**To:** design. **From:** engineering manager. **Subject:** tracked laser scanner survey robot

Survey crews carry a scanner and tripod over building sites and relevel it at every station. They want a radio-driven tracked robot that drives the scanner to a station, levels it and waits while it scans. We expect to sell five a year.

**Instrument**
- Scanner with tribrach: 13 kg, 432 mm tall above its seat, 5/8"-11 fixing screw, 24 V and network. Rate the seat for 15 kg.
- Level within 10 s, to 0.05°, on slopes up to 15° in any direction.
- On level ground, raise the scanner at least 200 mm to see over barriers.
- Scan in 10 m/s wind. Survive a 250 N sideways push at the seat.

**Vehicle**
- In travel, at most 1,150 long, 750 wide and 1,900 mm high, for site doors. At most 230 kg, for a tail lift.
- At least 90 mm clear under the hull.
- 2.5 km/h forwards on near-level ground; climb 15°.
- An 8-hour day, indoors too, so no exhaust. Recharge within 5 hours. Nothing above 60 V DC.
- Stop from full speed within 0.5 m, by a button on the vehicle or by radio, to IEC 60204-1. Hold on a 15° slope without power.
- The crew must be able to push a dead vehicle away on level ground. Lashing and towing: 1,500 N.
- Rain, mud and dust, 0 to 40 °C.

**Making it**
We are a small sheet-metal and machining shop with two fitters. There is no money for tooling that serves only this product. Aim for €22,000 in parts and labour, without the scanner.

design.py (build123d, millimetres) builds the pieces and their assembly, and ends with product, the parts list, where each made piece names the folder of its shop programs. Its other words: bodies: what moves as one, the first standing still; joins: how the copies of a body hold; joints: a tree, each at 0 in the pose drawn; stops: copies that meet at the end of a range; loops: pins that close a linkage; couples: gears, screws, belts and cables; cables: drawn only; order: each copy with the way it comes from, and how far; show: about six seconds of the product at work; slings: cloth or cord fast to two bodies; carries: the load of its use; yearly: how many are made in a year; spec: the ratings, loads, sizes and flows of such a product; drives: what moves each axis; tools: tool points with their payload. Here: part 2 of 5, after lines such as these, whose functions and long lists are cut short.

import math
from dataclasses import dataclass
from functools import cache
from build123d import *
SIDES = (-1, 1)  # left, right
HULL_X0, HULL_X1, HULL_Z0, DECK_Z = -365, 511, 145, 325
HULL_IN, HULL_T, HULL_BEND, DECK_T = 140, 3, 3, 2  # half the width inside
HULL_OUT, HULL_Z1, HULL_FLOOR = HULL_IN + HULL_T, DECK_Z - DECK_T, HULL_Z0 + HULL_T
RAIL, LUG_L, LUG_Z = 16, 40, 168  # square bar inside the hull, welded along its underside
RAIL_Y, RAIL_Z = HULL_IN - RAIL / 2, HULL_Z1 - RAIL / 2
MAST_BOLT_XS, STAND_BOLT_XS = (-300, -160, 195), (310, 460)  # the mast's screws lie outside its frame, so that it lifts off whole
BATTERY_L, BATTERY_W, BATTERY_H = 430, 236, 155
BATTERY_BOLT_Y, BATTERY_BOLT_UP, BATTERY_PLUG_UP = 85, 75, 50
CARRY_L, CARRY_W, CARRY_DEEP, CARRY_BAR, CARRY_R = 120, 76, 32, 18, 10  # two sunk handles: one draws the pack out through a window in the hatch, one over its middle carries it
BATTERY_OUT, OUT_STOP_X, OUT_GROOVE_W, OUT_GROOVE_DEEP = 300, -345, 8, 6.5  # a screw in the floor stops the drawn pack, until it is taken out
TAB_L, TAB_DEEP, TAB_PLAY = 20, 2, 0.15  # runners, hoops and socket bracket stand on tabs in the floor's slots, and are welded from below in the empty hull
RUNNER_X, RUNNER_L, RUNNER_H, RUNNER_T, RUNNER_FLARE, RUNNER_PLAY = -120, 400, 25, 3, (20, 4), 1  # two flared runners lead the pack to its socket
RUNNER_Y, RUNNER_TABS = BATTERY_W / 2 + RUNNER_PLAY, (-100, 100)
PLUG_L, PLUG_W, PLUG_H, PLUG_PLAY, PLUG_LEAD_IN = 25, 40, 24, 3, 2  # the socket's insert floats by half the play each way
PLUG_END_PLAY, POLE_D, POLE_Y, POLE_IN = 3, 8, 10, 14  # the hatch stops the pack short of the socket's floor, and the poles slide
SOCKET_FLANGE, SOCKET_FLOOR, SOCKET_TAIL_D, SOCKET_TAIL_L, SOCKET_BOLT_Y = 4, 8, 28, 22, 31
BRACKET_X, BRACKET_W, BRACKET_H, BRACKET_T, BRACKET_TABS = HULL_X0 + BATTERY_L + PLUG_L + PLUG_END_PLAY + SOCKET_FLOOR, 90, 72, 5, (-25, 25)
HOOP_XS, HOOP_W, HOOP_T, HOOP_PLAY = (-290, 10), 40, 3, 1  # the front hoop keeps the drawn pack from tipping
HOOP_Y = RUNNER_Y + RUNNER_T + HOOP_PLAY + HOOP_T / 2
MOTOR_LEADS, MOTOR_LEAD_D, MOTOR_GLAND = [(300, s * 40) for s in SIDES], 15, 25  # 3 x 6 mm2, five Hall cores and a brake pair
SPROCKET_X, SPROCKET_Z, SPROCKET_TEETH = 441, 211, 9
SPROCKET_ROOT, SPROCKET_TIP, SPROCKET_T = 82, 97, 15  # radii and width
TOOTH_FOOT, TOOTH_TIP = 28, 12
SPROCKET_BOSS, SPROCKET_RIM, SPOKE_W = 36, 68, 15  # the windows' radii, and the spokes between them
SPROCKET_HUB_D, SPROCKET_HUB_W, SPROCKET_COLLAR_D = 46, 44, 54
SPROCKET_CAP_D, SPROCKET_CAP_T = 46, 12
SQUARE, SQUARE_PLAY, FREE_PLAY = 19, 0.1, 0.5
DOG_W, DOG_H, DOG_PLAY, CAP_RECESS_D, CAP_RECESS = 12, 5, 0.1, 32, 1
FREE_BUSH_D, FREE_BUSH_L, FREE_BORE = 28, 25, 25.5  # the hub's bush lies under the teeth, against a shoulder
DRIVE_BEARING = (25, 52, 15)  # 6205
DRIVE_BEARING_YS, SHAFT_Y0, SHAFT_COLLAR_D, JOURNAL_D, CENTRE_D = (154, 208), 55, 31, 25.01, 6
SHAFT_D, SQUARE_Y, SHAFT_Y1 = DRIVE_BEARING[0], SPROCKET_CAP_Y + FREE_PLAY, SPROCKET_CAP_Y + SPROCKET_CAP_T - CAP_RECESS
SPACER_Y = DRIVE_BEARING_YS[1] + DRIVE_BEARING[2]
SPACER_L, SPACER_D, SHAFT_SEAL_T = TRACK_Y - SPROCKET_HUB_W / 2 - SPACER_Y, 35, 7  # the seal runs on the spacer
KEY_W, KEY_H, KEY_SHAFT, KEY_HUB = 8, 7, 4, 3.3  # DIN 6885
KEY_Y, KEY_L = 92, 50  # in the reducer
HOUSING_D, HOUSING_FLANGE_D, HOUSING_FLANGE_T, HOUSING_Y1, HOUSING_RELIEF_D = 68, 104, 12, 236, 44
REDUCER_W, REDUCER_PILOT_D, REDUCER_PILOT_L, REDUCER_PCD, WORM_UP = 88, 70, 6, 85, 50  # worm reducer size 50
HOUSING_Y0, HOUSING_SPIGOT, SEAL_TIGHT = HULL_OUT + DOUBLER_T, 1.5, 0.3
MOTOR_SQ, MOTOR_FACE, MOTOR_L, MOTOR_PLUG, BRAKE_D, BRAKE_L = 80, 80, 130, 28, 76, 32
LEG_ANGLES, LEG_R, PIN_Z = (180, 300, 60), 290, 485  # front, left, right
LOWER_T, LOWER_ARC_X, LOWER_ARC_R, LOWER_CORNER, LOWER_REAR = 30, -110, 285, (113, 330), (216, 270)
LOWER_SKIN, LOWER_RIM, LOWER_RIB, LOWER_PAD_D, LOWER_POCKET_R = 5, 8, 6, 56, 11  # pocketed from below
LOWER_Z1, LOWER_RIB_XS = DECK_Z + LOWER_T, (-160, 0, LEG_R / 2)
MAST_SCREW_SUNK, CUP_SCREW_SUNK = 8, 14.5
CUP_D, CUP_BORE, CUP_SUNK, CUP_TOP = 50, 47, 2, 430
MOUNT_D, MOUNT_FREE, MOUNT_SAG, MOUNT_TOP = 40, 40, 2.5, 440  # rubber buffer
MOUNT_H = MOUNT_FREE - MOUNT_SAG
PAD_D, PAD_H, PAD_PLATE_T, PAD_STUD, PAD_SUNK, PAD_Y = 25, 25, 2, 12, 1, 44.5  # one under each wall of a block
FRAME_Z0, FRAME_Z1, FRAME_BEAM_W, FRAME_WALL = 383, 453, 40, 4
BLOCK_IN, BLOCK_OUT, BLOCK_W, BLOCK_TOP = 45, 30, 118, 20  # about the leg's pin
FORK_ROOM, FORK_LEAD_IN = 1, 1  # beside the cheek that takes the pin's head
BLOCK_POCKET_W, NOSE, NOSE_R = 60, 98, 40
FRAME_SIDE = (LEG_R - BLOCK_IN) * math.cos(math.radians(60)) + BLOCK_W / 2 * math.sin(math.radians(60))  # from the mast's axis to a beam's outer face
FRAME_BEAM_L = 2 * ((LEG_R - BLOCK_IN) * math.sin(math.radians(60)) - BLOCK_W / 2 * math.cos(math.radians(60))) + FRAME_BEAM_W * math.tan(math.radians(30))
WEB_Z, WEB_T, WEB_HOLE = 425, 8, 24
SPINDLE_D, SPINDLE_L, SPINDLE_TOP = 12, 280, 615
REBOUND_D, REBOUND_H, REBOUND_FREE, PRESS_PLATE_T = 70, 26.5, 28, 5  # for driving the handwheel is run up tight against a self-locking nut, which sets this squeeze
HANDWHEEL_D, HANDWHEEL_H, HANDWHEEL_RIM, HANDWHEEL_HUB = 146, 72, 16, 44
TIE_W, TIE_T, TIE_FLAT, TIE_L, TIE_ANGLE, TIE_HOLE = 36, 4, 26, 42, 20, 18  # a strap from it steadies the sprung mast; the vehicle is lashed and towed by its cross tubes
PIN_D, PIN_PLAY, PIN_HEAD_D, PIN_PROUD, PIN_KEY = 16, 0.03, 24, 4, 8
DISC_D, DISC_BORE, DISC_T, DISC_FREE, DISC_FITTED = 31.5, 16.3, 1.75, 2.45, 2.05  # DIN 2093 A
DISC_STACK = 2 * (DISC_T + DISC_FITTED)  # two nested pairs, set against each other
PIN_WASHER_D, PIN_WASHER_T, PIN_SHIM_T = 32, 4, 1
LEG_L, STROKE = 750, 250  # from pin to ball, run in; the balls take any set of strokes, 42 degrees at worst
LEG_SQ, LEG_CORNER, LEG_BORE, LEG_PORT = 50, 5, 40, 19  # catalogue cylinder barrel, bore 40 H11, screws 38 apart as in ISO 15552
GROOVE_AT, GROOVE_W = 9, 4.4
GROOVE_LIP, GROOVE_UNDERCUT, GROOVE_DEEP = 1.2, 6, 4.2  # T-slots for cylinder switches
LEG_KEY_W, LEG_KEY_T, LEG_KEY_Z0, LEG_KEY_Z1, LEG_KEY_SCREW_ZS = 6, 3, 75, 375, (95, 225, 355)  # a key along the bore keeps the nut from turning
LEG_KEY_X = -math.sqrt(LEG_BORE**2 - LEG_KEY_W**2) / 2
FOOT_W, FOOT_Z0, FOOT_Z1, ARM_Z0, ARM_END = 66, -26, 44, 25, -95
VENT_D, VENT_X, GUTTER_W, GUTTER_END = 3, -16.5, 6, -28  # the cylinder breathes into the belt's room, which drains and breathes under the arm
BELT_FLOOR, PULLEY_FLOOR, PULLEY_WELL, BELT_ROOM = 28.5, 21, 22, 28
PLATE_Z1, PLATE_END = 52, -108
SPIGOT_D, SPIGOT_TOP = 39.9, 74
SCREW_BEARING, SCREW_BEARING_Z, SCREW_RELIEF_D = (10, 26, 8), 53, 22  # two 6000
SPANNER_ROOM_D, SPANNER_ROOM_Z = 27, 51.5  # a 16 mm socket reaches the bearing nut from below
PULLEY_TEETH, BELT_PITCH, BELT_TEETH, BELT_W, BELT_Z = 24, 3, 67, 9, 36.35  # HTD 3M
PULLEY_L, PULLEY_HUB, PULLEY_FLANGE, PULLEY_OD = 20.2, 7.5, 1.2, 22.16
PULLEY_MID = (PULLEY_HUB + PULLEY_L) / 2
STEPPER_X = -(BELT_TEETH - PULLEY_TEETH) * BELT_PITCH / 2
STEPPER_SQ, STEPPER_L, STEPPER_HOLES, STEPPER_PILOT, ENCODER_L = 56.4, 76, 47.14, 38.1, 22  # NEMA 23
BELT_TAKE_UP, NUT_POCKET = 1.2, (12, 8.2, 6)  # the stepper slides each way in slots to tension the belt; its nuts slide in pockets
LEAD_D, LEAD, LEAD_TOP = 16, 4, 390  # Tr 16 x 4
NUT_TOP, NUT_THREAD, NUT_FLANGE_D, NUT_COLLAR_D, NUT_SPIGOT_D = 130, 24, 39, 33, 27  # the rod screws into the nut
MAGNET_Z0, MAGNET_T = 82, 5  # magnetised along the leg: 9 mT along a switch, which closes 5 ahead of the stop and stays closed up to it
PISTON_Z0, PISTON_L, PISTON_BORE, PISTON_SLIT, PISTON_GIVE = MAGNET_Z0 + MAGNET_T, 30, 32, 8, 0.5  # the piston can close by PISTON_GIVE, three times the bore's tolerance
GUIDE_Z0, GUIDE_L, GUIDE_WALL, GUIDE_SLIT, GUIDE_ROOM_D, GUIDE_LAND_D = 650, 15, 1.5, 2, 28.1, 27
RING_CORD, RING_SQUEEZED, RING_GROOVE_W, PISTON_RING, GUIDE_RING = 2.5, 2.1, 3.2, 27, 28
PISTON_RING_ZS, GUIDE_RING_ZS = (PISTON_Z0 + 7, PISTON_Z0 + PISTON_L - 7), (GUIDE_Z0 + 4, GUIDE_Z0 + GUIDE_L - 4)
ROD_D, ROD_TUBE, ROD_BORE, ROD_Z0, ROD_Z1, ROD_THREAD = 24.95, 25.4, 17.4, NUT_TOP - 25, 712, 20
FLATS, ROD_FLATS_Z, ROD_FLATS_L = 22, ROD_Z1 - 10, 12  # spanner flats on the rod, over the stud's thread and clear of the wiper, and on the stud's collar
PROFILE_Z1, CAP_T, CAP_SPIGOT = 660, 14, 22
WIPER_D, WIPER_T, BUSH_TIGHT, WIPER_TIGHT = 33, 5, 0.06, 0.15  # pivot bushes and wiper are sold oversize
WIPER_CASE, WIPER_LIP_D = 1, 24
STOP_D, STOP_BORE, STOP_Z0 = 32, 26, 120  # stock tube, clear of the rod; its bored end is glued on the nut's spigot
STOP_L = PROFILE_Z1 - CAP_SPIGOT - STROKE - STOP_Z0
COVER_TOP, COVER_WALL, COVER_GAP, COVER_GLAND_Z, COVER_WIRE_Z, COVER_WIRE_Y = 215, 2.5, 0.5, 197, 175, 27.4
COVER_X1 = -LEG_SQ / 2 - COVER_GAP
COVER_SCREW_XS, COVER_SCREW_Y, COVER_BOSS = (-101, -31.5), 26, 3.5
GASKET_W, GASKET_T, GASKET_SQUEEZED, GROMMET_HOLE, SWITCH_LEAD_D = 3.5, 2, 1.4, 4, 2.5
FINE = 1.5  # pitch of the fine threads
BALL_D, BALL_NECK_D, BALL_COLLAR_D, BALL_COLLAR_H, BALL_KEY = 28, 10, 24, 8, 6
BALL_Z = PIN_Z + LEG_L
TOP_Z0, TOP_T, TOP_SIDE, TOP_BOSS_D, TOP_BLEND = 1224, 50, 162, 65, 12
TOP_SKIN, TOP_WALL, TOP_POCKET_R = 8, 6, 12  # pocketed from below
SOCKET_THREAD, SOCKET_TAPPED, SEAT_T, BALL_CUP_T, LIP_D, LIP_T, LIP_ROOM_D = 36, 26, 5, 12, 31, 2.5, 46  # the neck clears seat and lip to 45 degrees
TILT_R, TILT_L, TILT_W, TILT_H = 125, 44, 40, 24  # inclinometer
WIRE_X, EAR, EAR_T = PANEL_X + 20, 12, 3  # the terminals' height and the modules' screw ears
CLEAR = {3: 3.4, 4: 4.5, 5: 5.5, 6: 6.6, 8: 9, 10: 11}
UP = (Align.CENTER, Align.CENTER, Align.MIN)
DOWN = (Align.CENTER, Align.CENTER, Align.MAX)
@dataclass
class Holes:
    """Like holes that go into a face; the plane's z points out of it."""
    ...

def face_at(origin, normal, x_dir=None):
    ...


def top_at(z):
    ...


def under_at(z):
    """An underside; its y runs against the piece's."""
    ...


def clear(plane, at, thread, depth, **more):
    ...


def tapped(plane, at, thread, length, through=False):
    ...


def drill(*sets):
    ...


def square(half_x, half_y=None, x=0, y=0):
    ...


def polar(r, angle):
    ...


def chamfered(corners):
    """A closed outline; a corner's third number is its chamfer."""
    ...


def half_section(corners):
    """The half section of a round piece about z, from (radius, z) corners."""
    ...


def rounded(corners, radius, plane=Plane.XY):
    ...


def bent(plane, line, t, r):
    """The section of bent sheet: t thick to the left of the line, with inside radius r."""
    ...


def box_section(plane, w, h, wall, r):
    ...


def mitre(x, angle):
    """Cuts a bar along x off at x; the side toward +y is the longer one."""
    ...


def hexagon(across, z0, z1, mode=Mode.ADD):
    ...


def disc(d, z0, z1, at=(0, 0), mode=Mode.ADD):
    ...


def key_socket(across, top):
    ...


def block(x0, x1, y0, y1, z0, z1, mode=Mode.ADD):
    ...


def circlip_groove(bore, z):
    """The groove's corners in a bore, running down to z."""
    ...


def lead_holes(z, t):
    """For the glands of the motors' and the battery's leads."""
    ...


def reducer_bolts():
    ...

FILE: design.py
def hatch_thread(x=0, way=-1):
    return tapped(face_at((x, 0, 0), (way, 0, 0)), [(0, 0)], 6, 15)


def hull_rail_holes():
    return [hatch_thread(), hatch_thread(HULL_X1 - HULL_X0, 1), tapped(top_at(RAIL / 2), [(x - HULL_X0, 0) for x in MAST_BOLT_XS + STAND_BOLT_XS], 8, RAIL, through=True)]


@cache
def make_hull_rail():
    with BuildPart() as rail:
        Box(HULL_X1 - HULL_X0, RAIL, RAIL, align=(Align.MIN, Align.CENTER, Align.CENTER))
        drill(*hull_rail_holes())
    return rail.part


@cache
def make_hatch_lug():
    with BuildPart() as lug:
        Box(LUG_L, RAIL, RAIL, align=(Align.MIN, Align.CENTER, Align.CENTER))
        drill(hatch_thread())
    return lug.part


@cache
def make_battery_hoop():
    half, high = HOOP_Y + HOOP_T / 2, BATTERY_H + HOOP_PLAY + HOOP_T
    with BuildPart() as hoop:
        extrude(bent(Plane.YZ, [(half, 0), (half, high), (-half, high), (-half, 0)], HOOP_T, HOOP_T), HOOP_W, dir=(1, 0, 0))
        with Locations(*[(HOOP_W / 2, s * HOOP_Y) for s in SIDES]):
            Box(TAB_L, HOOP_T, TAB_DEEP, align=DOWN)
    return hoop.part


@cache
def make_battery_runner():
    """The pack slides along y = 0; both ends are flared, so that one piece serves either side."""
    (long, out), end = RUNNER_FLARE, RUNNER_L / 2
    with BuildPart() as runner:
        extrude(bent(Plane.XY, [(-end, out), (long - end, 0), (end - long, 0), (end, out)], RUNNER_T, RUNNER_T), RUNNER_H, dir=(0, 0, 1))
        with Locations(*[(x, RUNNER_T / 2) for x in RUNNER_TABS]):
            Box(TAB_L, RUNNER_T, TAB_DEEP, align=DOWN)
    return runner.part


POLES = [(s * POLE_Y, 0) for s in SIDES]


def battery_holes():
    """Blind bosses in the pack's case, clear of its cells."""
    return [tapped(face_at((0, 0, BATTERY_BOLT_UP), (-1, 0, 0)), [(s * BATTERY_BOLT_Y, 0) for s in SIDES], 6, 12)]


@cache
def make_battery():
    with BuildPart() as battery:
        Box(BATTERY_L, BATTERY_W, BATTERY_H, align=(Align.MIN, Align.CENTER, Align.MIN))
        fillet(battery.edges().filter_by(Axis.X), 6)
        chamfer(battery.edges().group_by(Axis.X)[-1], 4)
        with Locations(face_at((BATTERY_L, 0, BATTERY_PLUG_UP), (1, 0, 0))):  # it mates as the battery slides home
            Box(PLUG_W, PLUG_H, PLUG_L, align=UP)
        chamfer(battery.edges().group_by(Axis.X)[-1], PLUG_LEAD_IN)
        drill(Holes(face_at((BATTERY_L + PLUG_L, 0, BATTERY_PLUG_UP), (1, 0, 0)), POLES, POLE_D, POLE_IN + 2 * PLUG_END_PLAY))
        stop = OUT_STOP_X - HULL_X0
        block(stop - OUT_GROOVE_W, stop + BATTERY_OUT + 3, -OUT_GROOVE_W / 2, OUT_GROOVE_W / 2, 0, OUT_GROOVE_DEEP, Mode.SUBTRACT)
        for face in (face_at((0, 0, BATTERY_BOLT_UP), (-1, 0, 0)), face_at((BATTERY_L / 2, 0, BATTERY_H), (0, 0, 1))):
            with BuildSketch(face):
                RectangleRounded(CARRY_L, CARRY_W, CARRY_R)
            extrude(amount=-CARRY_DEEP, mode=Mode.SUBTRACT)
            with Locations(face):
                Box(CARRY_L, CARRY_BAR, CARRY_BAR / 2, align=DOWN)
        drill(*battery_holes())
    return battery.part


SOCKET_BOLTS = [(s * SOCKET_BOLT_Y, 0) for s in SIDES]


@cache
def make_battery_socket():
    with BuildPart() as socket:
        Box(2 * SOCKET_BOLT_Y + 12, PLUG_H + 10, SOCKET_FLANGE, align=UP)
        Box(PLUG_W + 10, PLUG_H + 10, SOCKET_FLOOR + PLUG_END_PLAY + PLUG_L - 5, align=UP)
        with Locations((0, 0, SOCKET_FLOOR)):
            Box(PLUG_W + PLUG_PLAY, PLUG_H + PLUG_PLAY, PLUG_L, align=UP, mode=Mode.SUBTRACT)
        chamfer(socket.faces().sort_by(Axis.Z)[-1].inner_wires()[0].edges(), PLUG_LEAD_IN)
        for at in POLES:
            disc(POLE_D, SOCKET_FLOOR, SOCKET_FLOOR + PLUG_END_PLAY + POLE_IN, at)
        disc(SOCKET_TAIL_D, -SOCKET_TAIL_L, 0)  # cable gland
        drill(clear(top_at(SOCKET_FLANGE), SOCKET_BOLTS, 4, SOCKET_FLANGE))
    return socket.part


def socket_bracket_holes():
    return [tapped(top_at(0), SOCKET_BOLTS, 4, BRACKET_T, through=True)]


@cache
def make_socket_bracket():
    """About the socket's middle."""
    with BuildPart() as bracket:
        with BuildSketch() as outline:
            with Locations((0, -BATTERY_PLUG_UP)):
                Rectangle(BRACKET_W, BRACKET_H, align=(Align.CENTER, Align.MIN))
            fillet(outline.vertices().group_by(Axis.Y)[-1], 6)
            with Locations(*[(x, -BATTERY_PLUG_UP) for x in BRACKET_TABS]):
                Rectangle(TAB_L, TAB_DEEP, align=(Align.CENTER, Align.MAX))
            Circle(SOCKET_TAIL_D / 2 + 1, mode=Mode.SUBTRACT)
        extrude(amount=-BRACKET_T)
        drill(*socket_bracket_holes())
    return bracket.part


MAST_BOLTS = [(x, s * RAIL_Y) for s in SIDES for x in MAST_BOLT_XS]
STAND_BOLTS = [(x, s * RAIL_Y) for s in SIDES for x in STAND_BOLT_XS]


@cache
def make_deck():
    with BuildPart() as deck:
        with BuildSketch():
            with Locations(((HULL_X0 + HULL_X1) / 2, 0)):
                RectangleRounded(HULL_X1 - HULL_X0 + 2 * HULL_T, 2 * HULL_OUT, 3)
        extrude(amount=DECK_T)
        drill(clear(top_at(DECK_T), MAST_BOLTS + STAND_BOLTS, 8, DECK_T), *lead_holes(DECK_T, DECK_T))
    return deck.part


# ---------------------------------------------------------------- track drive; z runs along the sprocket's axis


def keyed_bore(length):
    Cylinder(SHAFT_D / 2, length, mode=Mode.SUBTRACT)
    Box(SHAFT_D / 2 + KEY_HUB, KEY_W, length, align=(Align.MIN, Align.CENTER, Align.CENTER), mode=Mode.SUBTRACT)


def sprocket_hub_section(seat=FREE_BUSH_D):
    half, bore, shoulder = SPROCKET_HUB_W / 2, FREE_BORE / 2, -FREE_BUSH_L / 2
    return [(bore, -half, 0.5), (SPROCKET_COLLAR_D / 2, -half, 1), (SPROCKET_COLLAR_D / 2, -SPROCKET_T / 2), (SPROCKET_HUB_D / 2, -SPROCKET_T / 2), (SPROCKET_HUB_D / 2, half, 0.5),
            (seat / 2, half, 1 + (FREE_BUSH_D - seat) / 2), (seat / 2, shoulder), (bore, shoulder)]


def dog_band(wide):
    """Across the axis, and out past the rim on both sides."""
    return slots([(0, 0)], SPROCKET_HUB_D, wide)


@cache
def make_sprocket_hub():
    with BuildPart() as hub:
        revolve(half_section(sprocket_hub_section()), Axis.Z)
        extrude(Pos(0, 0, SPROCKET_HUB_W / 2) * dog_band(DOG_W + DOG_PLAY), -DOG_H - 2 * DOG_PLAY, mode=Mode.SUBTRACT)
    return hub.part


@cache
def make_sprocket():
    foot = math.sqrt(SPROCKET_ROOT**2 - TOOTH_FOOT**2 / 4)
    with BuildPart() as sprocket:
        with BuildSketch() as outline:
            Circle(SPROCKET_ROOT)
            with PolarLocations(0, SPROCKET_TEETH):
                Polygon((0, 0), (foot, -TOOTH_FOOT / 2), (SPROCKET_TIP, -TOOTH_TIP / 2), (SPROCKET_TIP, TOOTH_TIP / 2), (foot, TOOTH_FOOT / 2), align=None)
            fillet(outline.vertices().filter_by(lambda v: Vector(v).length < SPROCKET_ROOT + 1), 7)
            fillet(outline.vertices().filter_by(lambda v: Vector(v).length > SPROCKET_TIP - 1), 3)
            Circle(SPROCKET_HUB_D / 2 + 0.2, mode=Mode.SUBTRACT)
        extrude(amount=SPROCKET_T / 2, both=True)
        with BuildSketch() as windows:
            Circle(SPROCKET_RIM)
            Circle(SPROCKET_BOSS, mode=Mode.SUBTRACT)
            with PolarLocations(0, 2, 0, 180):
                Rectangle(2 * SPROCKET_ROOT, SPOKE_W, mode=Mode.SUBTRACT)
            fillet(windows.vertices(), 7)
        extrude(amount=SPROCKET_T, both=True, mode=Mode.SUBTRACT)
    return sprocket.part


def sprocket_cap_section():
    """The dogs are left of a ring on its seat."""
    r, recess = SPROCKET_CAP_D / 2, CAP_RECESS_D / 2
    return [(SQUARE / 2, CAP_RECESS), (recess, CAP_RECESS), (recess, -DOG_H), (r, -DOG_H, 0.5), (r, SPROCKET_CAP_T, 4), (SQUARE / 2, SPROCKET_CAP_T)]


@cache
def make_sprocket_cap():
    with BuildPart() as cap:
        revolve(half_section(sprocket_cap_section()), Axis.Z)
        with BuildSketch():
            Circle(SPROCKET_CAP_D)
            add(dog_band(DOG_W), mode=Mode.SUBTRACT)
        extrude(amount=-DOG_H, mode=Mode.SUBTRACT)
        Box(SQUARE + SQUARE_PLAY, SQUARE + SQUARE_PLAY, SPROCKET_CAP_T, align=UP, mode=Mode.SUBTRACT)
    return cap.part


def sprocket_spacer_section():
    bore = SHAFT_D / 2 + 0.1
    return [(bore, 0, 0.3), (SPACER_D / 2, 0, 1.5), (SPACER_D / 2, SPACER_L, 1), (bore, SPACER_L, 0.3)]


@cache
def make_sprocket_spacer():
    with BuildPart() as spacer:
        revolve(half_section(sprocket_spacer_section()), Axis.Z)
    return spacer.part


@cache
def make_shaft_seal():
    lip, seat, t = SPACER_D / 2, (DRIVE_BEARING[1] + SEAL_TIGHT) / 2, SHAFT_SEAL_T
    with BuildPart() as seal:
        revolve(half_section([(seat - 1.5, 0), (seat, 0, 0.5), (seat, t), (lip + 1, t), (lip, 2), (lip + 1, 0.5), (lip + 2.5, 0.5), (lip + 2.5, t - 1.5), (seat - 1.5, t - 1.5)]), Axis.Z)
    return seal.part


def drive_shaft_section():
    r, collar, start, end = JOURNAL_D / 2, SHAFT_COLLAR_D / 2, DRIVE_BEARING_YS[0] + DRIVE_BEARING[2], DRIVE_BEARING_YS[1]
    slip = SHAFT_D / 2 - 0.015  # worm wheel and bush slide on with 0.03 of play
    return [(0, SHAFT_Y0 + CENTRE_D / 2), (CENTRE_D / 2, SHAFT_Y0), (slip, SHAFT_Y0, 1), (slip, HULL_OUT), (r, HULL_OUT + 1), (r, start), (collar, start, 0.5), (collar, end, 0.5), (r, end), (r, SPACER_Y), (slip, SPACER_Y + 1), (slip, SHAFT_Y1, 1), (0, SHAFT_Y1)]


def drive_shaft_holes():
    return [tapped(top_at(SHAFT_Y1), [(0, 0)], 10, 26)]


KEY_SEAT = face_at((SHAFT_D / 2 - KEY_SHAFT, 0, KEY_Y), (1, 0, 0), (0, 0, 1))


def keyway():
    with BuildSketch(KEY_SEAT) as slot:
        SlotOverall(KEY_L, KEY_W)
    return slot.sketch


@cache
def make_drive_shaft():
    with BuildPart() as shaft:
        revolve(half_section(drive_shaft_section()), Axis.Z)
        extrude(keyway(), KEY_H, mode=Mode.SUBTRACT)
        with BuildSketch(top_at(SQUARE_Y)):
            Circle(SHAFT_D)
            Rectangle(SQUARE, SQUARE, mode=Mode.SUBTRACT)
        extrude(amount=SHAFT_Y1 - SQUARE_Y, mode=Mode.SUBTRACT)
        drill(*drive_shaft_holes())
    return shaft.part


def bearing_housing_section():
    seat, flange = DRIVE_BEARING[1], HOUSING_Y0 + HOUSING_FLANGE_T
    pilot, tip = REDUCER_PILOT_D / 2, HOUSING_Y0 - HOUSING_SPIGOT  # it shares the hull's hole with the reducer's pilot; the shaft then centres the two
    return [(HOUSING_RELIEF_D / 2, tip), (pilot, tip, 0.5), (pilot, HOUSING_Y0), (HOUSING_FLANGE_D / 2, HOUSING_Y0, 0.5), (HOUSING_FLANGE_D / 2, flange, 1), (HOUSING_D / 2, flange), (HOUSING_D / 2, HOUSING_Y1, 1),
            (seat / 2, HOUSING_Y1, 0.5), *circlip_groove(seat, SPACER_Y), (seat / 2, DRIVE_BEARING_YS[0]), (HOUSING_RELIEF_D / 2, DRIVE_BEARING_YS[0])]


def bearing_housing_holes():
    return [clear(under_at(HOUSING_Y0), reducer_bolts(), 8, HOUSING_FLANGE_T)]


@cache
def make_bearing_housing():
    with BuildPart() as housing:
        revolve(half_section(bearing_housing_section()), Axis.Z)
        drill(*bearing_housing_holes())
    return housing.part


# The bought geared motor, about the middle of its hollow output, with y upward
WORM_AXIS = face_at((0, WORM_UP, 0), (-1, 0, 0))


def reducer_holes():
    return [tapped(plane, reducer_bolts(), 8, 16) for plane in (top_at(REDUCER_W / 2), under_at(-REDUCER_W / 2))]


def along_worm(d, start, end, mode=Mode.ADD):
    with Locations(WORM_AXIS.offset(start)):
        Cylinder(d / 2, end - start, align=UP, mode=mode)


@cache
def make_reducer_case():
    with BuildPart() as case:
        with BuildSketch():
            with Locations((0, 12)):
                RectangleRounded(120, 144, 14)
        extrude(amount=REDUCER_W / 2 - 8, both=True)
        Cylinder(54, REDUCER_W)
        Cylinder(REDUCER_PILOT_D / 2, REDUCER_W + 2 * REDUCER_PILOT_L)
        along_worm(56, 0, MOTOR_FACE)
        block(-MOTOR_FACE, 10 - MOTOR_FACE, WORM_UP - MOTOR_SQ / 2, WORM_UP + MOTOR_SQ / 2, -MOTOR_SQ / 2, MOTOR_SQ / 2)
        Cylinder(44, 36, mode=Mode.SUBTRACT)
        Cylinder(20.05, REDUCER_W + 2 * REDUCER_PILOT_L, mode=Mode.SUBTRACT)
        along_worm(30.1, -52, MOTOR_FACE, Mode.SUBTRACT)
        drill(*reducer_holes())
    return case.part


@cache
def make_worm_wheel():
    with BuildPart() as wheel:
        Cylinder(20, REDUCER_W + 4)
        Cylinder(25, 35.8)
        Cylinder(39, 24)
        keyed_bore(REDUCER_W + 4)
    return wheel.part


@cache
def make_drive_rotor():
    end = MOTOR_FACE + MOTOR_L
    with BuildPart() as rotor:
        along_worm(21, -50, 50)  # worm
        along_worm(30, -51.9, -38)
        along_worm(30, 38, 54)
        along_worm(14, 50, end + BRAKE_L - 4)
        along_worm(42, MOTOR_FACE + 14.1, end - 14.1)  # magnets
    return rotor.part


@cache
def make_drive_stator():
    end = MOTOR_FACE + MOTOR_L
    with BuildPart() as stator:
        with BuildSketch(WORM_AXIS.offset(MOTOR_FACE)):
            RectangleRounded(MOTOR_SQ, MOTOR_SQ, 10)
        extrude(amount=MOTOR_L)
        with Locations((MOTOR_LEADS[0][0] - SPROCKET_X, WORM_UP, -MOTOR_SQ / 2)):  # angled plug for phases, Hall sensors and brake
            Box(MOTOR_PLUG, MOTOR_PLUG, MOTOR_PLUG, align=DOWN)
        along_worm(43, MOTOR_FACE + 14, end - 14, Mode.SUBTRACT)
        along_worm(14.1, MOTOR_FACE, end, Mode.SUBTRACT)
    return stator.part


@cache
def make_drive_brake():
    start = MOTOR_FACE + MOTOR_L
    with BuildPart() as brake:
        along_worm(BRAKE_D, start, start + BRAKE_L)
        along_worm(14.1, start, start + BRAKE_L - 3, Mode.SUBTRACT)
    return brake.part


# ---------------------------------------------------------------- mast base

LEG_POINTS = [polar(LEG_R, a) for a in LEG_ANGLES]
PAD_POINTS = [tuple(Vector(LEG_R, s * PAD_Y).rotate(Axis.Z, a))[:2] for a in LEG_ANGLES for s in SIDES]


def lower_plate_outline():
    centre, corner = Vector(LOWER_ARC_X, 0), Vector(LOWER_CORNER)
    touch = centre + (corner - centre).normalized().rotate(Axis.Z, math.degrees(math.acos(LOWER_ARC_R / (corner - centre).length))) * LOWER_ARC_R
    right = [(touch.X, touch.Y), LOWER_CORNER, LOWER_REAR]
    with BuildSketch() as outline:
        with BuildLine():
            Polyline(*right, *[(x, -y) for x, y in right[::-1]])
            ThreePointArc(right[0], (LOWER_ARC_X - LOWER_ARC_R, 0), (touch.X, -touch.Y))
        make_face()
    return outline.sketch


def lower_plate_pockets():
    """They leave a rim, broad ribs over the hull's rails, thin ones between, and a boss under each mount, each stop pad and the spindle."""
    r = LOWER_POCKET_R
    with BuildSketch() as cores:
        offset(lower_plate_outline(), -LOWER_RIM - r, mode=Mode.ADD)
        with Locations(*[(0, s * RAIL_Y) for s in SIDES]):
            Rectangle(4 * LOWER_ARC_R, RAIL + LOWER_RIB + 2 * r, mode=Mode.SUBTRACT)
        Rectangle(4 * LOWER_ARC_R, LOWER_RIB + 2 * r, mode=Mode.SUBTRACT)
        with Locations(*[(x, 0) for x in LOWER_RIB_XS]):
            Rectangle(LOWER_RIB + 2 * r, 4 * LOWER_ARC_R, mode=Mode.SUBTRACT)
        with Locations((0, 0), *LEG_POINTS):
            Circle(LOWER_PAD_D / 2 + r, mode=Mode.SUBTRACT)
        with Locations(*PAD_POINTS):
            Circle((PAD_D + LOWER_RIB) / 2 + r, mode=Mode.SUBTRACT)
    return Sketch([Face(core.outer_wire().offset_2d(r)) for core in cores.faces()])


def lower_plate_holes():
    top, under = top_at(LOWER_T), under_at(0)
    return {"bolts": clear(top, MAST_BOLTS, 8, LOWER_T, counter=(14, MAST_SCREW_SUNK)), "mounts": clear(under, LEG_POINTS, 8, LOWER_T, counter=(14, CUP_SCREW_SUNK)), "spindle": tapped(top, [(0, 0)], SPINDLE_D, LOWER_T, through=True),
            "pads": tapped(top_at(LOWER_T - PAD_SUNK), PAD_POINTS, 6, PAD_STUD + 2)}


def cup_seats():
    with BuildSketch() as seats:
        with Locations(*LEG_POINTS):
            Circle(CUP_D / 2 + 0.1)
    return seats.sketch


def pad_seats():
    with BuildSketch() as seats:
        with Locations(*PAD_POINTS):
            Circle(PAD_D / 2 + 0.5)
    return seats.sketch


@cache
def make_lower_plate():
    with BuildPart() as plate:
        extrude(lower_plate_outline(), LOWER_T)
        extrude(lower_plate_pockets(), LOWER_T - LOWER_SKIN, dir=(0, 0, 1), mode=Mode.SUBTRACT)
        extrude(Pos(0, 0, LOWER_T) * cup_seats(), -CUP_SUNK, mode=Mode.SUBTRACT)
        extrude(Pos(0, 0, LOWER_T) * pad_seats(), -PAD_SUNK, mode=Mode.SUBTRACT)
        drill(*lower_plate_holes().values())
    return plate.part


CUP_Z = LOWER_Z1 - CUP_SUNK


def mount_cup_section():
    floor, rim = MOUNT_TOP - MOUNT_H - CUP_Z, CUP_TOP - CUP_Z
    return [(CLEAR[8] / 2, 0), (CUP_D / 2, 0, 0.5), (CUP_D / 2, rim, 0.5), (CUP_BORE / 2, rim, 0.5), (CUP_BORE / 2, floor), (CLEAR[8] / 2, floor)]


@cache
def make_mount_cup():
    with BuildPart() as cup:
        revolve(half_section(mount_cup_section()), Axis.Z)
    return cup.part


@cache
def make_mount_plate():
    with BuildPart() as plate:
        disc(MOUNT_D, 0, 2)
        disc(13, 0, 9)
        disc(8, 0, 8, mode=Mode.SUBTRACT)
    return plate.part


@cache
def make_mount_rubber():
    with BuildPart() as rubber:
        disc(MOUNT_D, 2, MOUNT_H - 2)
        disc(13, 0, 9, mode=Mode.SUBTRACT)
        disc(13, MOUNT_H - 9, MOUNT_H, mode=Mode.SUBTRACT)
    return rubber.part


@cache
def make_pad_stud():
    with BuildPart() as stud:
        disc(PAD_D, 0, PAD_PLATE_T)
        disc(6, -PAD_STUD, 0)
    return stud.part


@cache
def make_stop_pad():
    with BuildPart() as pad:
        disc(PAD_D, PAD_PLATE_T, PAD_H)
        fillet(pad.edges().sort_by(Axis.Z)[-1], 2)
    return pad.part


BLOCK_Z0, BLOCK_Z1, BLOCK_ROOF = FRAME_Z0 - PIN_Z, FRAME_Z1 - PIN_Z, MOUNT_TOP - PIN_Z
TIE_BOLTS = [(s * 9, 0) for s in SIDES]
TIE_BOLT_DOWN = 10
FOOT_FACE = FOOT_W / 2 + 1  # over the flange of a bush


def block_outline(front):
    with BuildSketch() as outline:
        with Locations((-BLOCK_IN, 0)):
            Rectangle(BLOCK_IN + (NOSE if front else BLOCK_OUT), BLOCK_W, align=(Align.MIN, Align.CENTER))
        fillet(outline.vertices().group_by(Axis.X)[-1], NOSE_R if front else 2)
    return outline.sketch


def block_cheeks():
    with BuildSketch() as cheeks:
        for side, inner in zip(SIDES, (FOOT_FACE, FOOT_FACE + FORK_ROOM)):
            with Locations((0, side * (BLOCK_W / 2 + inner) / 2)):
                RectangleRounded(2 * BLOCK_OUT, BLOCK_W / 2 - inner, 2)
    return cheeks.sketch


def block_pocket(front):
    """Room for the shock mount; at the rear corners it opens outward."""
    half, end = BLOCK_POCKET_W / 2, NOSE - 18 if front else BLOCK_OUT + 14
    return rounded([(-half, -half), (end, -half), (end, half), (-half, half)], 12)


def block_holes(front):
    holes = {"mount": clear(top_at(BLOCK_Z1), [(0, 0)], 8, BLOCK_Z1 - BLOCK_ROOF, sink=18),
             "head": Holes(face_at((0, BLOCK_W / 2, 0), (0, 1, 0)), [(0, 0)], PIN_HEAD_D, BLOCK_W / 2 - FOOT_FACE, through=True, ream=True, sink=PIN_HEAD_D + 1),
             "pin": Holes(face_at((0, -FOOT_FACE, 0), (0, 1, 0)), [(0, 0)], PIN_D, BLOCK_W / 2 - FOOT_FACE, through=True, ream=True, sink=PIN_D + 1)}
    if front:
        holes["tie"] = tapped(face_at((NOSE, 0, BLOCK_Z1 - TIE_BOLT_DOWN), (1, 0, 0)), TIE_BOLTS, 6, 12)
    return holes


def pivot_block(front):
    with BuildPart() as pivot:
        extrude(Pos(0, 0, BLOCK_Z0) * block_outline(front), BLOCK_Z1 - BLOCK_Z0)
        extrude(Pos(0, 0, BLOCK_Z1) * block_cheeks(), BLOCK_TOP - BLOCK_Z1)
        chamfer(pivot.edges().group_by(Axis.Z)[-1], FORK_LEAD_IN)
        extrude(Pos(0, 0, BLOCK_Z0) * block_pocket(front), BLOCK_ROOF - BLOCK_Z0, mode=Mode.SUBTRACT)
        drill(*block_holes(front).values())
    return pivot.part


@cache
def make_front_block():
    return pivot_block(True)


@cache
def make_corner_block():
    return pivot_block(False)


def frame_beam_holes():
    return [Holes(under_at((FRAME_Z0 - FRAME_Z1) / 2), [(s * 120, 0) for s in SIDES], 6, FRAME_WALL, through=True)]  # vents and drains


@cache
def make_frame_beam():
    with BuildPart() as beam:
        extrude(box_section(Plane.YZ, FRAME_BEAM_W, FRAME_Z1 - FRAME_Z0, FRAME_WALL, 0), FRAME_BEAM_L, both=True)
        for end in SIDES:
            mitre(end * FRAME_BEAM_L / 2, 30)
        drill(*frame_beam_holes())
    return beam.part


@cache
def make_frame_web():
    with BuildPart() as web:
        with BuildSketch():
            RegularPolygon(FRAME_SIDE - FRAME_BEAM_W, 3, major_radius=False, rotation=LEG_ANGLES[0])
            RegularPolygon(LEG_R - BLOCK_IN - 20, 3, major_radius=False, mode=Mode.INTERSECT)  # the corners stay open to drain
            Circle(WEB_HOLE / 2, mode=Mode.SUBTRACT)
        extrude(amount=WEB_T)
    return web.part


@cache
def make_tie_lug():
    """It hangs from its top edge, with z out of the nose."""
    with BuildPart() as lug:
        out, down = polar(TIE_L, 90 - TIE_ANGLE)
        extrude(bent(Plane.YZ.offset(-TIE_W / 2), [(-TIE_FLAT - down, out), (-TIE_FLAT, 0), (0, 0)], TIE_T, TIE_T), TIE_W, dir=(1, 0, 0))
        slope = Plane(Pos(0, -TIE_FLAT, 0) * Rot(-TIE_ANGLE, 0, 0)).offset(TIE_T)
        drill(clear(top_at(TIE_T), [(x, -TIE_BOLT_DOWN) for x, _ in TIE_BOLTS], 6, TIE_T), Holes(slope, [(0, TIE_HOLE - TIE_L)], TIE_HOLE, TIE_T))
    return lug.part


@cache
def make_press_plate():
    with BuildPart() as plate:
        disc(REBOUND_D, 0, PRESS_PLATE_T)
        disc(SPINDLE_D + 1, 0, PRESS_PLATE_T, mode=Mode.SUBTRACT)
    return plate.part


@cache
def make_handwheel():
    rim_r, rim_z, hub = (HANDWHEEL_D - HANDWHEEL_RIM) / 2, HANDWHEEL_H - HANDWHEEL_RIM / 2, HANDWHEEL_HUB
    with BuildPart() as wheel:
        with BuildSketch(Plane.XZ):
            Polygon((8, hub - 22), (rim_r + 2, rim_z - 4), (rim_r - 3, rim_z + 3), (8, hub - 6), align=None)
        spoke = extrude(amount=5, both=True, mode=Mode.PRIVATE)
        Cylinder(18, hub, align=UP)
        with PolarLocations(0, 4):
            add(spoke)
        with BuildSketch(Plane.XZ):
            with Locations((rim_r, rim_z)):
                RectangleRounded(HANDWHEEL_RIM, HANDWHEEL_RIM, 7)
        revolve(axis=Axis.Z)
        disc(SPINDLE_D, 0, HANDWHEEL_H, mode=Mode.SUBTRACT)
    return wheel.part


PIN_END = BLOCK_W / 2 + PIN_SHIM_T + DISC_STACK  # its washer seats on the pin, which sets the springs
PIN_L, PIN_TOP = PIN_END + FOOT_FACE, PIN_END + BLOCK_W / 2 + PIN_PROUD

def leg_pin_section():
    r, head = (PIN_D - PIN_PLAY) / 2, (PIN_HEAD_D - PIN_PLAY) / 2
    return [(0, 0), (r, 0, 0.8), (r, PIN_L), (head, PIN_L, 0.3), (head, PIN_TOP, 1), (0, PIN_TOP)]


def leg_pin_holes():
    return [tapped(under_at(0), [(0, 0)], 8, 20)]


@cache
def make_leg_pin():
    with BuildPart() as pin:
        revolve(half_section(leg_pin_section()), Axis.Z)
        key_socket(PIN_KEY, PIN_TOP)
        drill(*leg_pin_holes())
    return pin.part


@cache
def make_disc_spring():
    """As fitted, standing on its outer edge."""
    with BuildPart() as spring:
        revolve(half_section([(DISC_D / 2, 0), (DISC_D / 2, DISC_T), (DISC_BORE / 2, DISC_FITTED), (DISC_BORE / 2, DISC_FITTED - DISC_T)]), Axis.Z)
    return spring.part


# ---------------------------------------------------------------- legs

PORTS = square(LEG_PORT)
STEPPER_BOLTS = square(STEPPER_HOLES / 2, x=STEPPER_X)
COVER_BOLTS = [(x, s * COVER_SCREW_Y) for x in COVER_SCREW_XS for s in SIDES]
FOOT_SCREW_Z, BUSH_D, BUSH_L, BUSH_FLANGE_D = 2, PIN_D + 2, 12, 24


def leg_base_outline(end):
    return rounded([(end, -FOOT_W / 2), (LEG_SQ / 2, -FOOT_W / 2), (LEG_SQ / 2, FOOT_W / 2), (end, FOOT_W / 2)], 3)


def slots(places, long, wide):
    """Along x; long is from centre to centre."""
    with BuildSketch() as shapes:
        with Locations(*places):
            SlotCenterToCenter(long, wide)
    return shapes.sketch


def belt_room():
    return slots([((STEPPER_X - BELT_TAKE_UP) / 2, 0)], BELT_TAKE_UP - STEPPER_X, BELT_ROOM)


def gutter():
    """From the lowest place of the belt's room out through the underside of the arm."""
    end = GUTTER_END + GUTTER_W / 2
    return slots([(end / 2, 0)], -end, GUTTER_W)


def leg_foot_holes():
    return {"ports": clear(under_at(FOOT_Z0), PORTS, 5, FOOT_Z1 - FOOT_Z0, counter=(9, FOOT_SCREW_Z - FOOT_Z0)),
            "pin": Holes(face_at((0, FOOT_W / 2, 0), (0, 1, 0)), [(0, 0)], BUSH_D, FOOT_W, through=True, ream=True, sink=BUSH_D + 1),
            "cover": Holes(top_at(FOOT_Z1), COVER_BOLTS[2:], 7.5, FOOT_Z1 - ARM_Z0, through=True),
            "far lead-in": Holes(face_at((0, -FOOT_W / 2, 0), (0, -1, 0)), [(0, 0)], BUSH_D, 1, sink=BUSH_D + 1)}


@cache
def make_leg_foot():
    with BuildPart() as foot:
        extrude(Pos(0, 0, FOOT_Z0) * leg_base_outline(-LEG_SQ / 2), ARM_Z0 - FOOT_Z0)
        extrude(Pos(0, 0, ARM_Z0) * leg_base_outline(ARM_END), FOOT_Z1 - ARM_Z0)
        extrude(Pos(0, 0, BELT_FLOOR) * belt_room(), FOOT_Z1 - BELT_FLOOR, mode=Mode.SUBTRACT)
        disc(PULLEY_WELL, PULLEY_FLOOR, FOOT_Z1, mode=Mode.SUBTRACT)
        extrude(Pos(0, 0, PULLEY_FLOOR) * gutter(), FOOT_Z1 - PULLEY_FLOOR, mode=Mode.SUBTRACT)
        drill(*leg_foot_holes().values())
    return foot.part


@cache
def make_pivot_bush():
    with BuildPart() as bush:
        disc(BUSH_D + BUSH_TIGHT, 1 - BUSH_L, 0)
        disc(BUSH_FLANGE_D, 0, 1)
        disc(PIN_D, 1 - BUSH_L, 1, mode=Mode.SUBTRACT)
    return bush.part


SCREW_CLIP_Z = SCREW_BEARING_Z + 2 * SCREW_BEARING[2]


def motor_plate_holes():
    top, t = top_at(PLATE_Z1), PLATE_Z1 - FOOT_Z1
    return {"ports": clear(top, PORTS, 5, t), "cover": Holes(top, COVER_BOLTS, 4, t, through=True), "vent": Holes(top_at(SPIGOT_TOP), [(VENT_X, 0)], VENT_D, SPIGOT_TOP - FOOT_Z1, through=True)}


def stepper_register():
    return slots([(STEPPER_X, 0)], 2 * BELT_TAKE_UP, STEPPER_PILOT + 0.1)


def stepper_slots():
    return slots(STEPPER_BOLTS, 2 * BELT_TAKE_UP, CLEAR[5])


def nut_pockets():
    with BuildSketch() as pockets:
        with Locations(*STEPPER_BOLTS):
            RectangleRounded(*NUT_POCKET[:2], 2.5)
    return pockets.sketch


@cache
def make_motor_plate():
    seat = SCREW_BEARING[1]
    with BuildPart() as plate:
        extrude(Pos(0, 0, FOOT_Z1) * leg_base_outline(PLATE_END), PLATE_Z1 - FOOT_Z1)
        revolve(half_section([(0, PLATE_Z1), (SPIGOT_D / 2, PLATE_Z1), (SPIGOT_D / 2, SPIGOT_TOP, 0.5), (0, SPIGOT_TOP)]), Axis.Z)
        revolve(half_section([(0, FOOT_Z1), (0, SPIGOT_TOP), (seat / 2 + 0.5, SPIGOT_TOP), (seat / 2, SPIGOT_TOP - 0.5), *circlip_groove(seat, SCREW_CLIP_Z), (seat / 2, SCREW_BEARING_Z),
                              (SCREW_RELIEF_D / 2, SCREW_BEARING_Z), (SCREW_RELIEF_D / 2, FOOT_Z1)]), Axis.Z, mode=Mode.SUBTRACT)
        disc(SPANNER_ROOM_D, FOOT_Z1, SPANNER_ROOM_Z, mode=Mode.SUBTRACT)
        for shape, deep in ((stepper_register(), PLATE_Z1 - FOOT_Z1), (stepper_slots(), PLATE_Z1 - FOOT_Z1), (nut_pockets(), NUT_POCKET[2])):
            extrude(Pos(0, 0, FOOT_Z1) * shape, deep, mode=Mode.SUBTRACT)
        drill(*motor_plate_holes().values())
    return plate.part


def leg_profile_corners():
    """Round the outside of the barrel, with two T-slots in each face."""
    half, points = LEG_SQ / 2, []
    flank = [(0, GROOVE_W), (GROOVE_LIP, GROOVE_W), (GROOVE_LIP, GROOVE_UNDERCUT), (GROOVE_DEEP, GROOVE_UNDERCUT)]
    side = [(half - deep, at + end * wide / 2) for at in (-GROOVE_AT, GROOVE_AT) for end in SIDES for deep, wide in flank[::-end]]
    side += [(half, half - LEG_CORNER / 2 - 1), (half - LEG_CORNER / 2 - 1, half)]
    for turn in range(4):
        points += [(p.X, p.Y) for p in (Vector(q).rotate(Axis.Z, 90 * turn) for q in side)]
    return points


LEG_KEY_BOLTS = [(0, -z) for z in LEG_KEY_SCREW_ZS]


def leg_profile_holes():
    key = clear(face_at((-LEG_SQ / 2, 0, 0), (-1, 0, 0)), LEG_KEY_BOLTS, 3, LEG_SQ / 2 + LEG_KEY_X, sink=6.8)
    return [tapped(plane, PORTS, 5, 14) for plane in (under_at(PLATE_Z1), top_at(PROFILE_Z1))] + [key]


@cache
def make_leg_profile():
    with BuildPart() as profile:
        with BuildSketch(top_at(PLATE_Z1)):
            Polygon(*leg_profile_corners(), align=None)
            Circle(LEG_BORE / 2, mode=Mode.SUBTRACT)
        extrude(amount=PROFILE_Z1 - PLATE_Z1)
        drill(*leg_profile_holes())
    return profile.part


def leg_key_holes():
    return [tapped(face_at((-LEG_KEY_T / 2, 0, 0), (-1, 0, 0)), LEG_KEY_BOLTS, 3, LEG_KEY_T, through=True)]


@cache
def make_leg_key():
    with BuildPart() as key:
        block(-LEG_KEY_T / 2, LEG_KEY_T / 2, -LEG_KEY_W / 2, LEG_KEY_W / 2, LEG_KEY_Z0, LEG_KEY_Z1)
        drill(*leg_key_holes())
    return key.part


CAP_Z0, CAP_Z1, CAP_SCREW_Z = PROFILE_Z1 - CAP_SPIGOT, PROFILE_Z1 + CAP_T, PROFILE_Z1 + CAP_T - 6
GUIDE_D, GUIDE_ROOM_L = ROD_D + 2 * GUIDE_WALL, GUIDE_L + 0.2
GUIDE_GROOVE_D = GUIDE_D + 2 * RING_SQUEEZED


def leg_cap_outline():
    with BuildSketch() as outline:
        RectangleRounded(LEG_SQ, LEG_SQ, LEG_CORNER)
    return outline.sketch


def leg_cap_holes():
    return [clear(top_at(CAP_Z1), PORTS, 5, CAP_T, counter=(9, CAP_Z1 - CAP_SCREW_Z))]


@cache
def make_leg_cap():
    with BuildPart() as cap:
        extrude(Pos(0, 0, PROFILE_Z1) * leg_cap_outline(), CAP_T)
        revolve(half_section([(0, CAP_Z0), (SPIGOT_D / 2, CAP_Z0, 0.5), (SPIGOT_D / 2, PROFILE_Z1), (0, PROFILE_Z1)]), Axis.Z)
        revolve(half_section([(0, CAP_Z0), (GUIDE_LAND_D / 2 + 0.5, CAP_Z0), (GUIDE_LAND_D / 2, CAP_Z0 + 0.5), (GUIDE_LAND_D / 2, CAP_Z1), (0, CAP_Z1)]), Axis.Z, mode=Mode.SUBTRACT)
        disc(GUIDE_ROOM_D, GUIDE_Z0, GUIDE_Z0 + GUIDE_ROOM_L, mode=Mode.SUBTRACT)
        for z in GUIDE_RING_ZS:
            disc(GUIDE_GROOVE_D, z - RING_GROOVE_W / 2, z + RING_GROOVE_W / 2, mode=Mode.SUBTRACT)
        disc(WIPER_D, CAP_Z1 - WIPER_T, CAP_Z1, mode=Mode.SUBTRACT)
        drill(*leg_cap_holes())
    return cap.part


@cache
def make_wiper_lip():
    heel, case = ROD_D / 2 + 0.5, WIPER_D / 2 - WIPER_CASE
    with BuildPart() as lip:
        revolve(half_section([(heel, 0), (case, 0), (case, WIPER_T), (WIPER_LIP_D / 2, WIPER_T)]), Axis.Z)
    return lip.part


def piston_section():
    return [(PISTON_BORE / 2, 0, 1), (LEG_BORE / 2, 0, 1), (LEG_BORE / 2, PISTON_L, 1), (PISTON_BORE / 2, PISTON_L)]


def piston_slit():
    """It clears the key; the plane lies on the piston's outside."""
    with BuildSketch(face_at((-LEG_BORE / 2, 0, PISTON_L / 2), (-1, 0, 0), (0, 0, 1))) as slit:
        SlotCenterToCenter(PISTON_L + PISTON_SLIT, PISTON_SLIT)
    return slit.sketch


@cache
def make_piston():
    with BuildPart() as piston:
        revolve(half_section(piston_section()), Axis.Z)
        extrude(piston_slit(), -LEG_BORE / 2, mode=Mode.SUBTRACT)
    return piston.part


ROD_THREAD_END = NUT_TOP - 3


def rod_section():
    r, relief = NUT_THREAD / 2, NUT_THREAD / 2 - 1.1
    return [(ROD_BORE / 2, ROD_Z0), (r, ROD_Z0, 1), (r, ROD_THREAD_END), (relief, ROD_THREAD_END), (relief, NUT_TOP), (ROD_D / 2, NUT_TOP), (ROD_D / 2, ROD_Z1, 0.5), (ROD_BORE / 2, ROD_Z1)]


def rod_holes():
    return [Holes(top_at(ROD_Z1), [(0, 0)], ROD_THREAD, 30, tap=24, fine=FINE)]


def spanner_flats(z0, z1):
    for side in SIDES:
        block(-FLATS, FLATS, *sorted((side * FLATS / 2, side * FLATS)), z0, z1, Mode.SUBTRACT)


@cache
def make_rod():
    with BuildPart() as rod:
        revolve(half_section(rod_section()), Axis.Z)
        spanner_flats(ROD_FLATS_Z - ROD_FLATS_L / 2, ROD_FLATS_Z + ROD_FLATS_L / 2)
        drill(*rod_holes())
    return rod.part


STOP_SOCKET = NUT_TOP - STOP_Z0 + 0.5


def stop_tube_section():
    socket = NUT_SPIGOT_D / 2 + 0.05
    return [(socket, 0, 0.3), (STOP_D / 2, 0), (STOP_D / 2, STOP_L), (STOP_BORE / 2, STOP_L), (STOP_BORE / 2, STOP_SOCKET), (socket, STOP_SOCKET)]


@cache
def make_stop_tube():
    with BuildPart() as tube:
        revolve(half_section(stop_tube_section()), Axis.Z)
    return tube.part


STUD_FOOT = ROD_Z1 - LEG_L  # the collar's seat, below the ball's centre


def ball_stud_section():
    """Up to the ball, which stands about the origin."""
    r, collar, neck = ROD_THREAD / 2, STUD_FOOT + BALL_COLLAR_H, BALL_NECK_D / 2
    return [(0, STUD_FOOT - 20), (r, STUD_FOOT - 20, 1.2), (r, STUD_FOOT - 4), (r - 1.1, STUD_FOOT - 4), (r - 1.1, STUD_FOOT), (BALL_COLLAR_D / 2, STUD_FOOT), (BALL_COLLAR_D / 2, collar), (neck, collar + BALL_COLLAR_D / 2 - neck), (neck, 0), (0, 0)]


def ball_stud_half():
    with BuildSketch(Plane.XZ) as half:
        Polygon(*chamfered(ball_stud_section()), align=None)
        Circle(BALL_D / 2)
        Rectangle(BALL_D, 2 * BALL_D, align=(Align.MAX, Align.CENTER), mode=Mode.SUBTRACT)
        fillet(half.vertices().filter_by(lambda v: abs(v.X - BALL_NECK_D / 2) < 0.01), 2)
    return half.sketch


@cache
def make_ball_stud():
    with BuildPart() as stud:
        revolve(ball_stud_half(), Axis.Z)
        spanner_flats(STUD_FOOT, STUD_FOOT + BALL_COLLAR_H + 2)
        key_socket(BALL_KEY, BALL_D / 2)
    return stud.part


def cover_rim(wide):
    with BuildSketch() as rim:
        with Locations(((PLATE_END + COVER_X1) / 2, 0)):
            RectangleRounded(COVER_X1 - PLATE_END, FOOT_W, 3)
            Rectangle(COVER_X1 - PLATE_END - 2 * wide, FOOT_W - 2 * wide, mode=Mode.SUBTRACT)
    return rim.sketch


@cache
def make_motor_cover():
    """Its four bosses stand on the plate, and set the squeeze of the gasket."""
    x0, x1, half = PLATE_END, COVER_X1, FOOT_W / 2
    with BuildPart() as cover:
        block(x0, x1, -half, half, PLATE_Z1, COVER_TOP)
        fillet(cover.edges().filter_by(lambda e: e.center().Z > PLATE_Z1 + 1), 3)
        block(x0 + COVER_WALL, x1 - COVER_WALL, COVER_WALL - half, half - COVER_WALL, PLATE_Z1, COVER_TOP - COVER_WALL, Mode.SUBTRACT)
        for ends in ((x0 + 1.5, COVER_SCREW_XS[0] + COVER_BOSS), (COVER_SCREW_XS[1] - COVER_BOSS, x1 - 1.5)):
            for s in SIDES:
                block(*ends, *sorted((s * (COVER_SCREW_Y - COVER_BOSS), s * (half - 1.5))), PLATE_Z1, PLATE_Z1 + 16)
        extrude(Pos(0, 0, PLATE_Z1) * cover_rim(GASKET_W + 0.2), GASKET_SQUEEZED, mode=Mode.SUBTRACT)
        drill(Holes(under_at(PLATE_Z1), COVER_BOLTS, 2.7, 13), Holes(face_at((x0, 0, COVER_GLAND_Z), (-1, 0, 0)), [(0, 0)], 16.4, COVER_WALL),
              Holes(face_at((x1, 0, COVER_WIRE_Z), (1, 0, 0)), [(s * COVER_WIRE_Y, 0) for s in SIDES], GROMMET_HOLE, COVER_WALL))
    return cover.part


@cache
def make_cover_gasket():
    with BuildPart() as gasket:
        extrude(cover_rim(GASKET_W), GASKET_T)
    return gasket.part


@cache
def make_grommet():
    with BuildPart() as grommet:
        disc(GROMMET_HOLE, -COVER_WALL, 0)
        for z in (0, -COVER_WALL - 1):
            disc(GROMMET_HOLE + 2, z, z + 1)
        disc(SWITCH_LEAD_D, -COVER_WALL - 1, 1, mode=Mode.SUBTRACT)
    return grommet.part


# Bought parts of the leg's drive
STEPPER_TOP = STEPPER_L + ENCODER_L


@cache
def make_stepper_stator():
    with BuildPart() as stator:
        with BuildSketch() as flange:
            Rectangle(STEPPER_SQ, STEPPER_SQ)
            chamfer(flange.vertices(), 2)
        extrude(amount=STEPPER_L)
        for x, y in square(STEPPER_HOLES / 2):
            block(*sorted((x * 0.79, x * 1.3)), *sorted((y * 0.79, y * 1.3)), 5, STEPPER_L, Mode.SUBTRACT)
        disc(STEPPER_PILOT, -1.6, 0)
        disc(44, STEPPER_L, STEPPER_TOP)  # encoder and plug
        disc(36.4, 10, STEPPER_L - 14, mode=Mode.SUBTRACT)
        disc(8.1, -1.6, STEPPER_L + 10, mode=Mode.SUBTRACT)
        drill(Holes(top_at(5), square(STEPPER_HOLES / 2), 5.1, 5))
    return stator.part


@cache
def make_stepper_rotor():
    with BuildPart() as rotor:
        disc(8, -21, STEPPER_L + 9)
        disc(36, 10.1, STEPPER_L - 14.1)
        block(3.5, 5, -4, 4, -21, -3, Mode.SUBTRACT)
    return rotor.part


@cache
def make_pulley():
    teeth = PULLEY_HUB + PULLEY_FLANGE
    with BuildPart() as pulley:
        with BuildSketch(top_at(teeth)):
            Circle(PULLEY_OD / 2)
            with PolarLocations(PULLEY_OD / 2 - 0.3, PULLEY_TEETH):
                Circle(0.98, mode=Mode.SUBTRACT)
        extrude(amount=PULLEY_L - teeth - PULLEY_FLANGE)
        disc(16, 0, PULLEY_HUB)
        disc(26, PULLEY_HUB, teeth)
        disc(26, PULLEY_L - PULLEY_FLANGE, PULLEY_L)
        disc(8, 0, PULLEY_L, mode=Mode.SUBTRACT)
        drill(Holes(face_at((8, 0, PULLEY_HUB / 2), (1, 0, 0)), [(0, 0)], 4, 6))
    return pulley.part


@cache
def make_belt():
    """Drawn by its back; the teeth are left off."""
    with BuildPart() as belt:
        with BuildSketch():
            with Locations((STEPPER_X / 2, 0)):
                SlotCenterToCenter(-STEPPER_X, PULLEY_OD + 2.4)
                SlotCenterToCenter(-STEPPER_X, PULLEY_OD, mode=Mode.SUBTRACT)
        extrude(amount=BELT_W / 2, both=True)
    return belt.part


LOCK_NUT_H = 8


@cache
def make_lead_screw():
    with BuildPart() as screw:
        disc(8, BELT_Z - PULLEY_MID, SCREW_BEARING_Z)
        disc(SCREW_BEARING[0], SCREW_BEARING_Z - LOCK_NUT_H - 1, SCREW_CLIP_Z)
        disc(14.5, SCREW_CLIP_Z, SCREW_CLIP_Z + 3)
        disc(LEAD_D, SCREW_CLIP_Z + 3, LEAD_TOP)
        block(3.5, 5, -4, 4, PULLEY_FLOOR, BELT_Z, Mode.SUBTRACT)
    return screw.part


@cache
def make_lead_nut():
    """From below: a flange with a keyway, the magnet's seat, the piston's waist, the collar that it snaps over, and the stop tube's spigot."""
    waist, collar, floor, top = (PISTON_BORE - PISTON_GIVE) / 2, NUT_COLLAR_D / 2, PISTON_BORE / 2 - RING_SQUEEZED, PISTON_Z0 + PISTON_L + 0.2
    grooves = [(r, z + end * RING_GROOVE_W / 2) for z in PISTON_RING_ZS for r, end in ((waist, -1), (floor, -1), (floor, 1), (waist, 1))]
    with BuildPart() as nut:
        revolve(half_section([(0, SPIGOT_TOP), (NUT_FLANGE_D / 2, SPIGOT_TOP, 0.5), (NUT_FLANGE_D / 2, MAGNET_Z0), (collar, MAGNET_Z0), (collar, PISTON_Z0), (waist, PISTON_Z0), *grooves, (waist, top), (collar, top),
                              (collar, STOP_Z0, 0.5), (NUT_SPIGOT_D / 2, STOP_Z0), (NUT_SPIGOT_D / 2, NUT_TOP, 0.3), (0, NUT_TOP)]), Axis.Z)
        block(-NUT_FLANGE_D, -collar - 0.1, -LEG_KEY_W / 2 - 0.05, LEG_KEY_W / 2 + 0.05, SPIGOT_TOP, MAGNET_Z0, Mode.SUBTRACT)
        disc(NUT_THREAD, ROD_Z0 - 3, NUT_TOP, mode=Mode.SUBTRACT)
        disc(LEAD_D + 0.1, SPIGOT_TOP, NUT_TOP, mode=Mode.SUBTRACT)
    return nut.part


@cache
def make_lock_nut():
    with BuildPart() as nut:
        hexagon(16, 0, LOCK_NUT_H - 2)
        disc(14.5, 0, LOCK_NUT_H)
        disc(SCREW_BEARING[0], 0, LOCK_NUT_H, mode=Mode.SUBTRACT)
    return nut.part


SWITCH_L = 26


@cache
def make_reed_switch():
    """The slot's floor lies on y = 0; the clamp screw bears on it, and jacks the shoulders against the lips."""
    shoulder = GROOVE_DEEP - GROOVE_LIP
    with BuildPart() as switch:
        for wide, y0, y1 in ((GROOVE_UNDERCUT, 0.3, shoulder), (GROOVE_W, shoulder, GROOVE_DEEP)):
            block(0.1 - wide / 2, wide / 2 - 0.1, y0, y1, -SWITCH_L / 2, SWITCH_L / 2)
        with Locations(face_at((0, 0, SWITCH_L / 3), (0, 1, 0))):
            Cylinder(1.25, shoulder, align=UP)
    return switch.part


# ---------------------------------------------------------------- top plate


def top_plate_outline():
    with BuildSketch() as outline:
        RegularPolygon(TOP_SIDE, 3, major_radius=False, rotation=LEG_ANGLES[0])
        RegularPolygon(LEG_R, 3, major_radius=False, mode=Mode.INTERSECT)
        with Locations(*LEG_POINTS):
            Circle(TOP_BOSS_D / 2)
        fillet(outline.vertices().filter_by(lambda v: Vector(v).length < LEG_R), TOP_BLEND)
    return outline.sketch


def top_plate_pockets():
    """One toward each corner, between ribs that meet in the seat's hub."""
    inner, rib, hub, tip = TOP_SIDE - TOP_WALL, TOP_WALL / 2, 26, LEG_R - 50
    sin, cos = math.sin(math.radians(60)), math.cos(math.radians(60))
    half = [(hub, (hub * sin - rib) / cos), (inner * cos + rib * sin, inner * sin - rib * cos), (tip, (inner - tip * cos) / sin)]
    return [Rot(0, 0, a) * rounded([(x, -y) for x, y in half] + half[::-1], TOP_POCKET_R) for a in LEG_ANGLES]


SEAT_FLOOR = BALL_Z - SEAT_T - TOP_Z0
TILT_BOLTS = [tuple(Vector(TILT_R, s * (TILT_W + EAR) / 2).rotate(Axis.Z, LEG_ANGLES[1]))[:2] for s in SIDES]
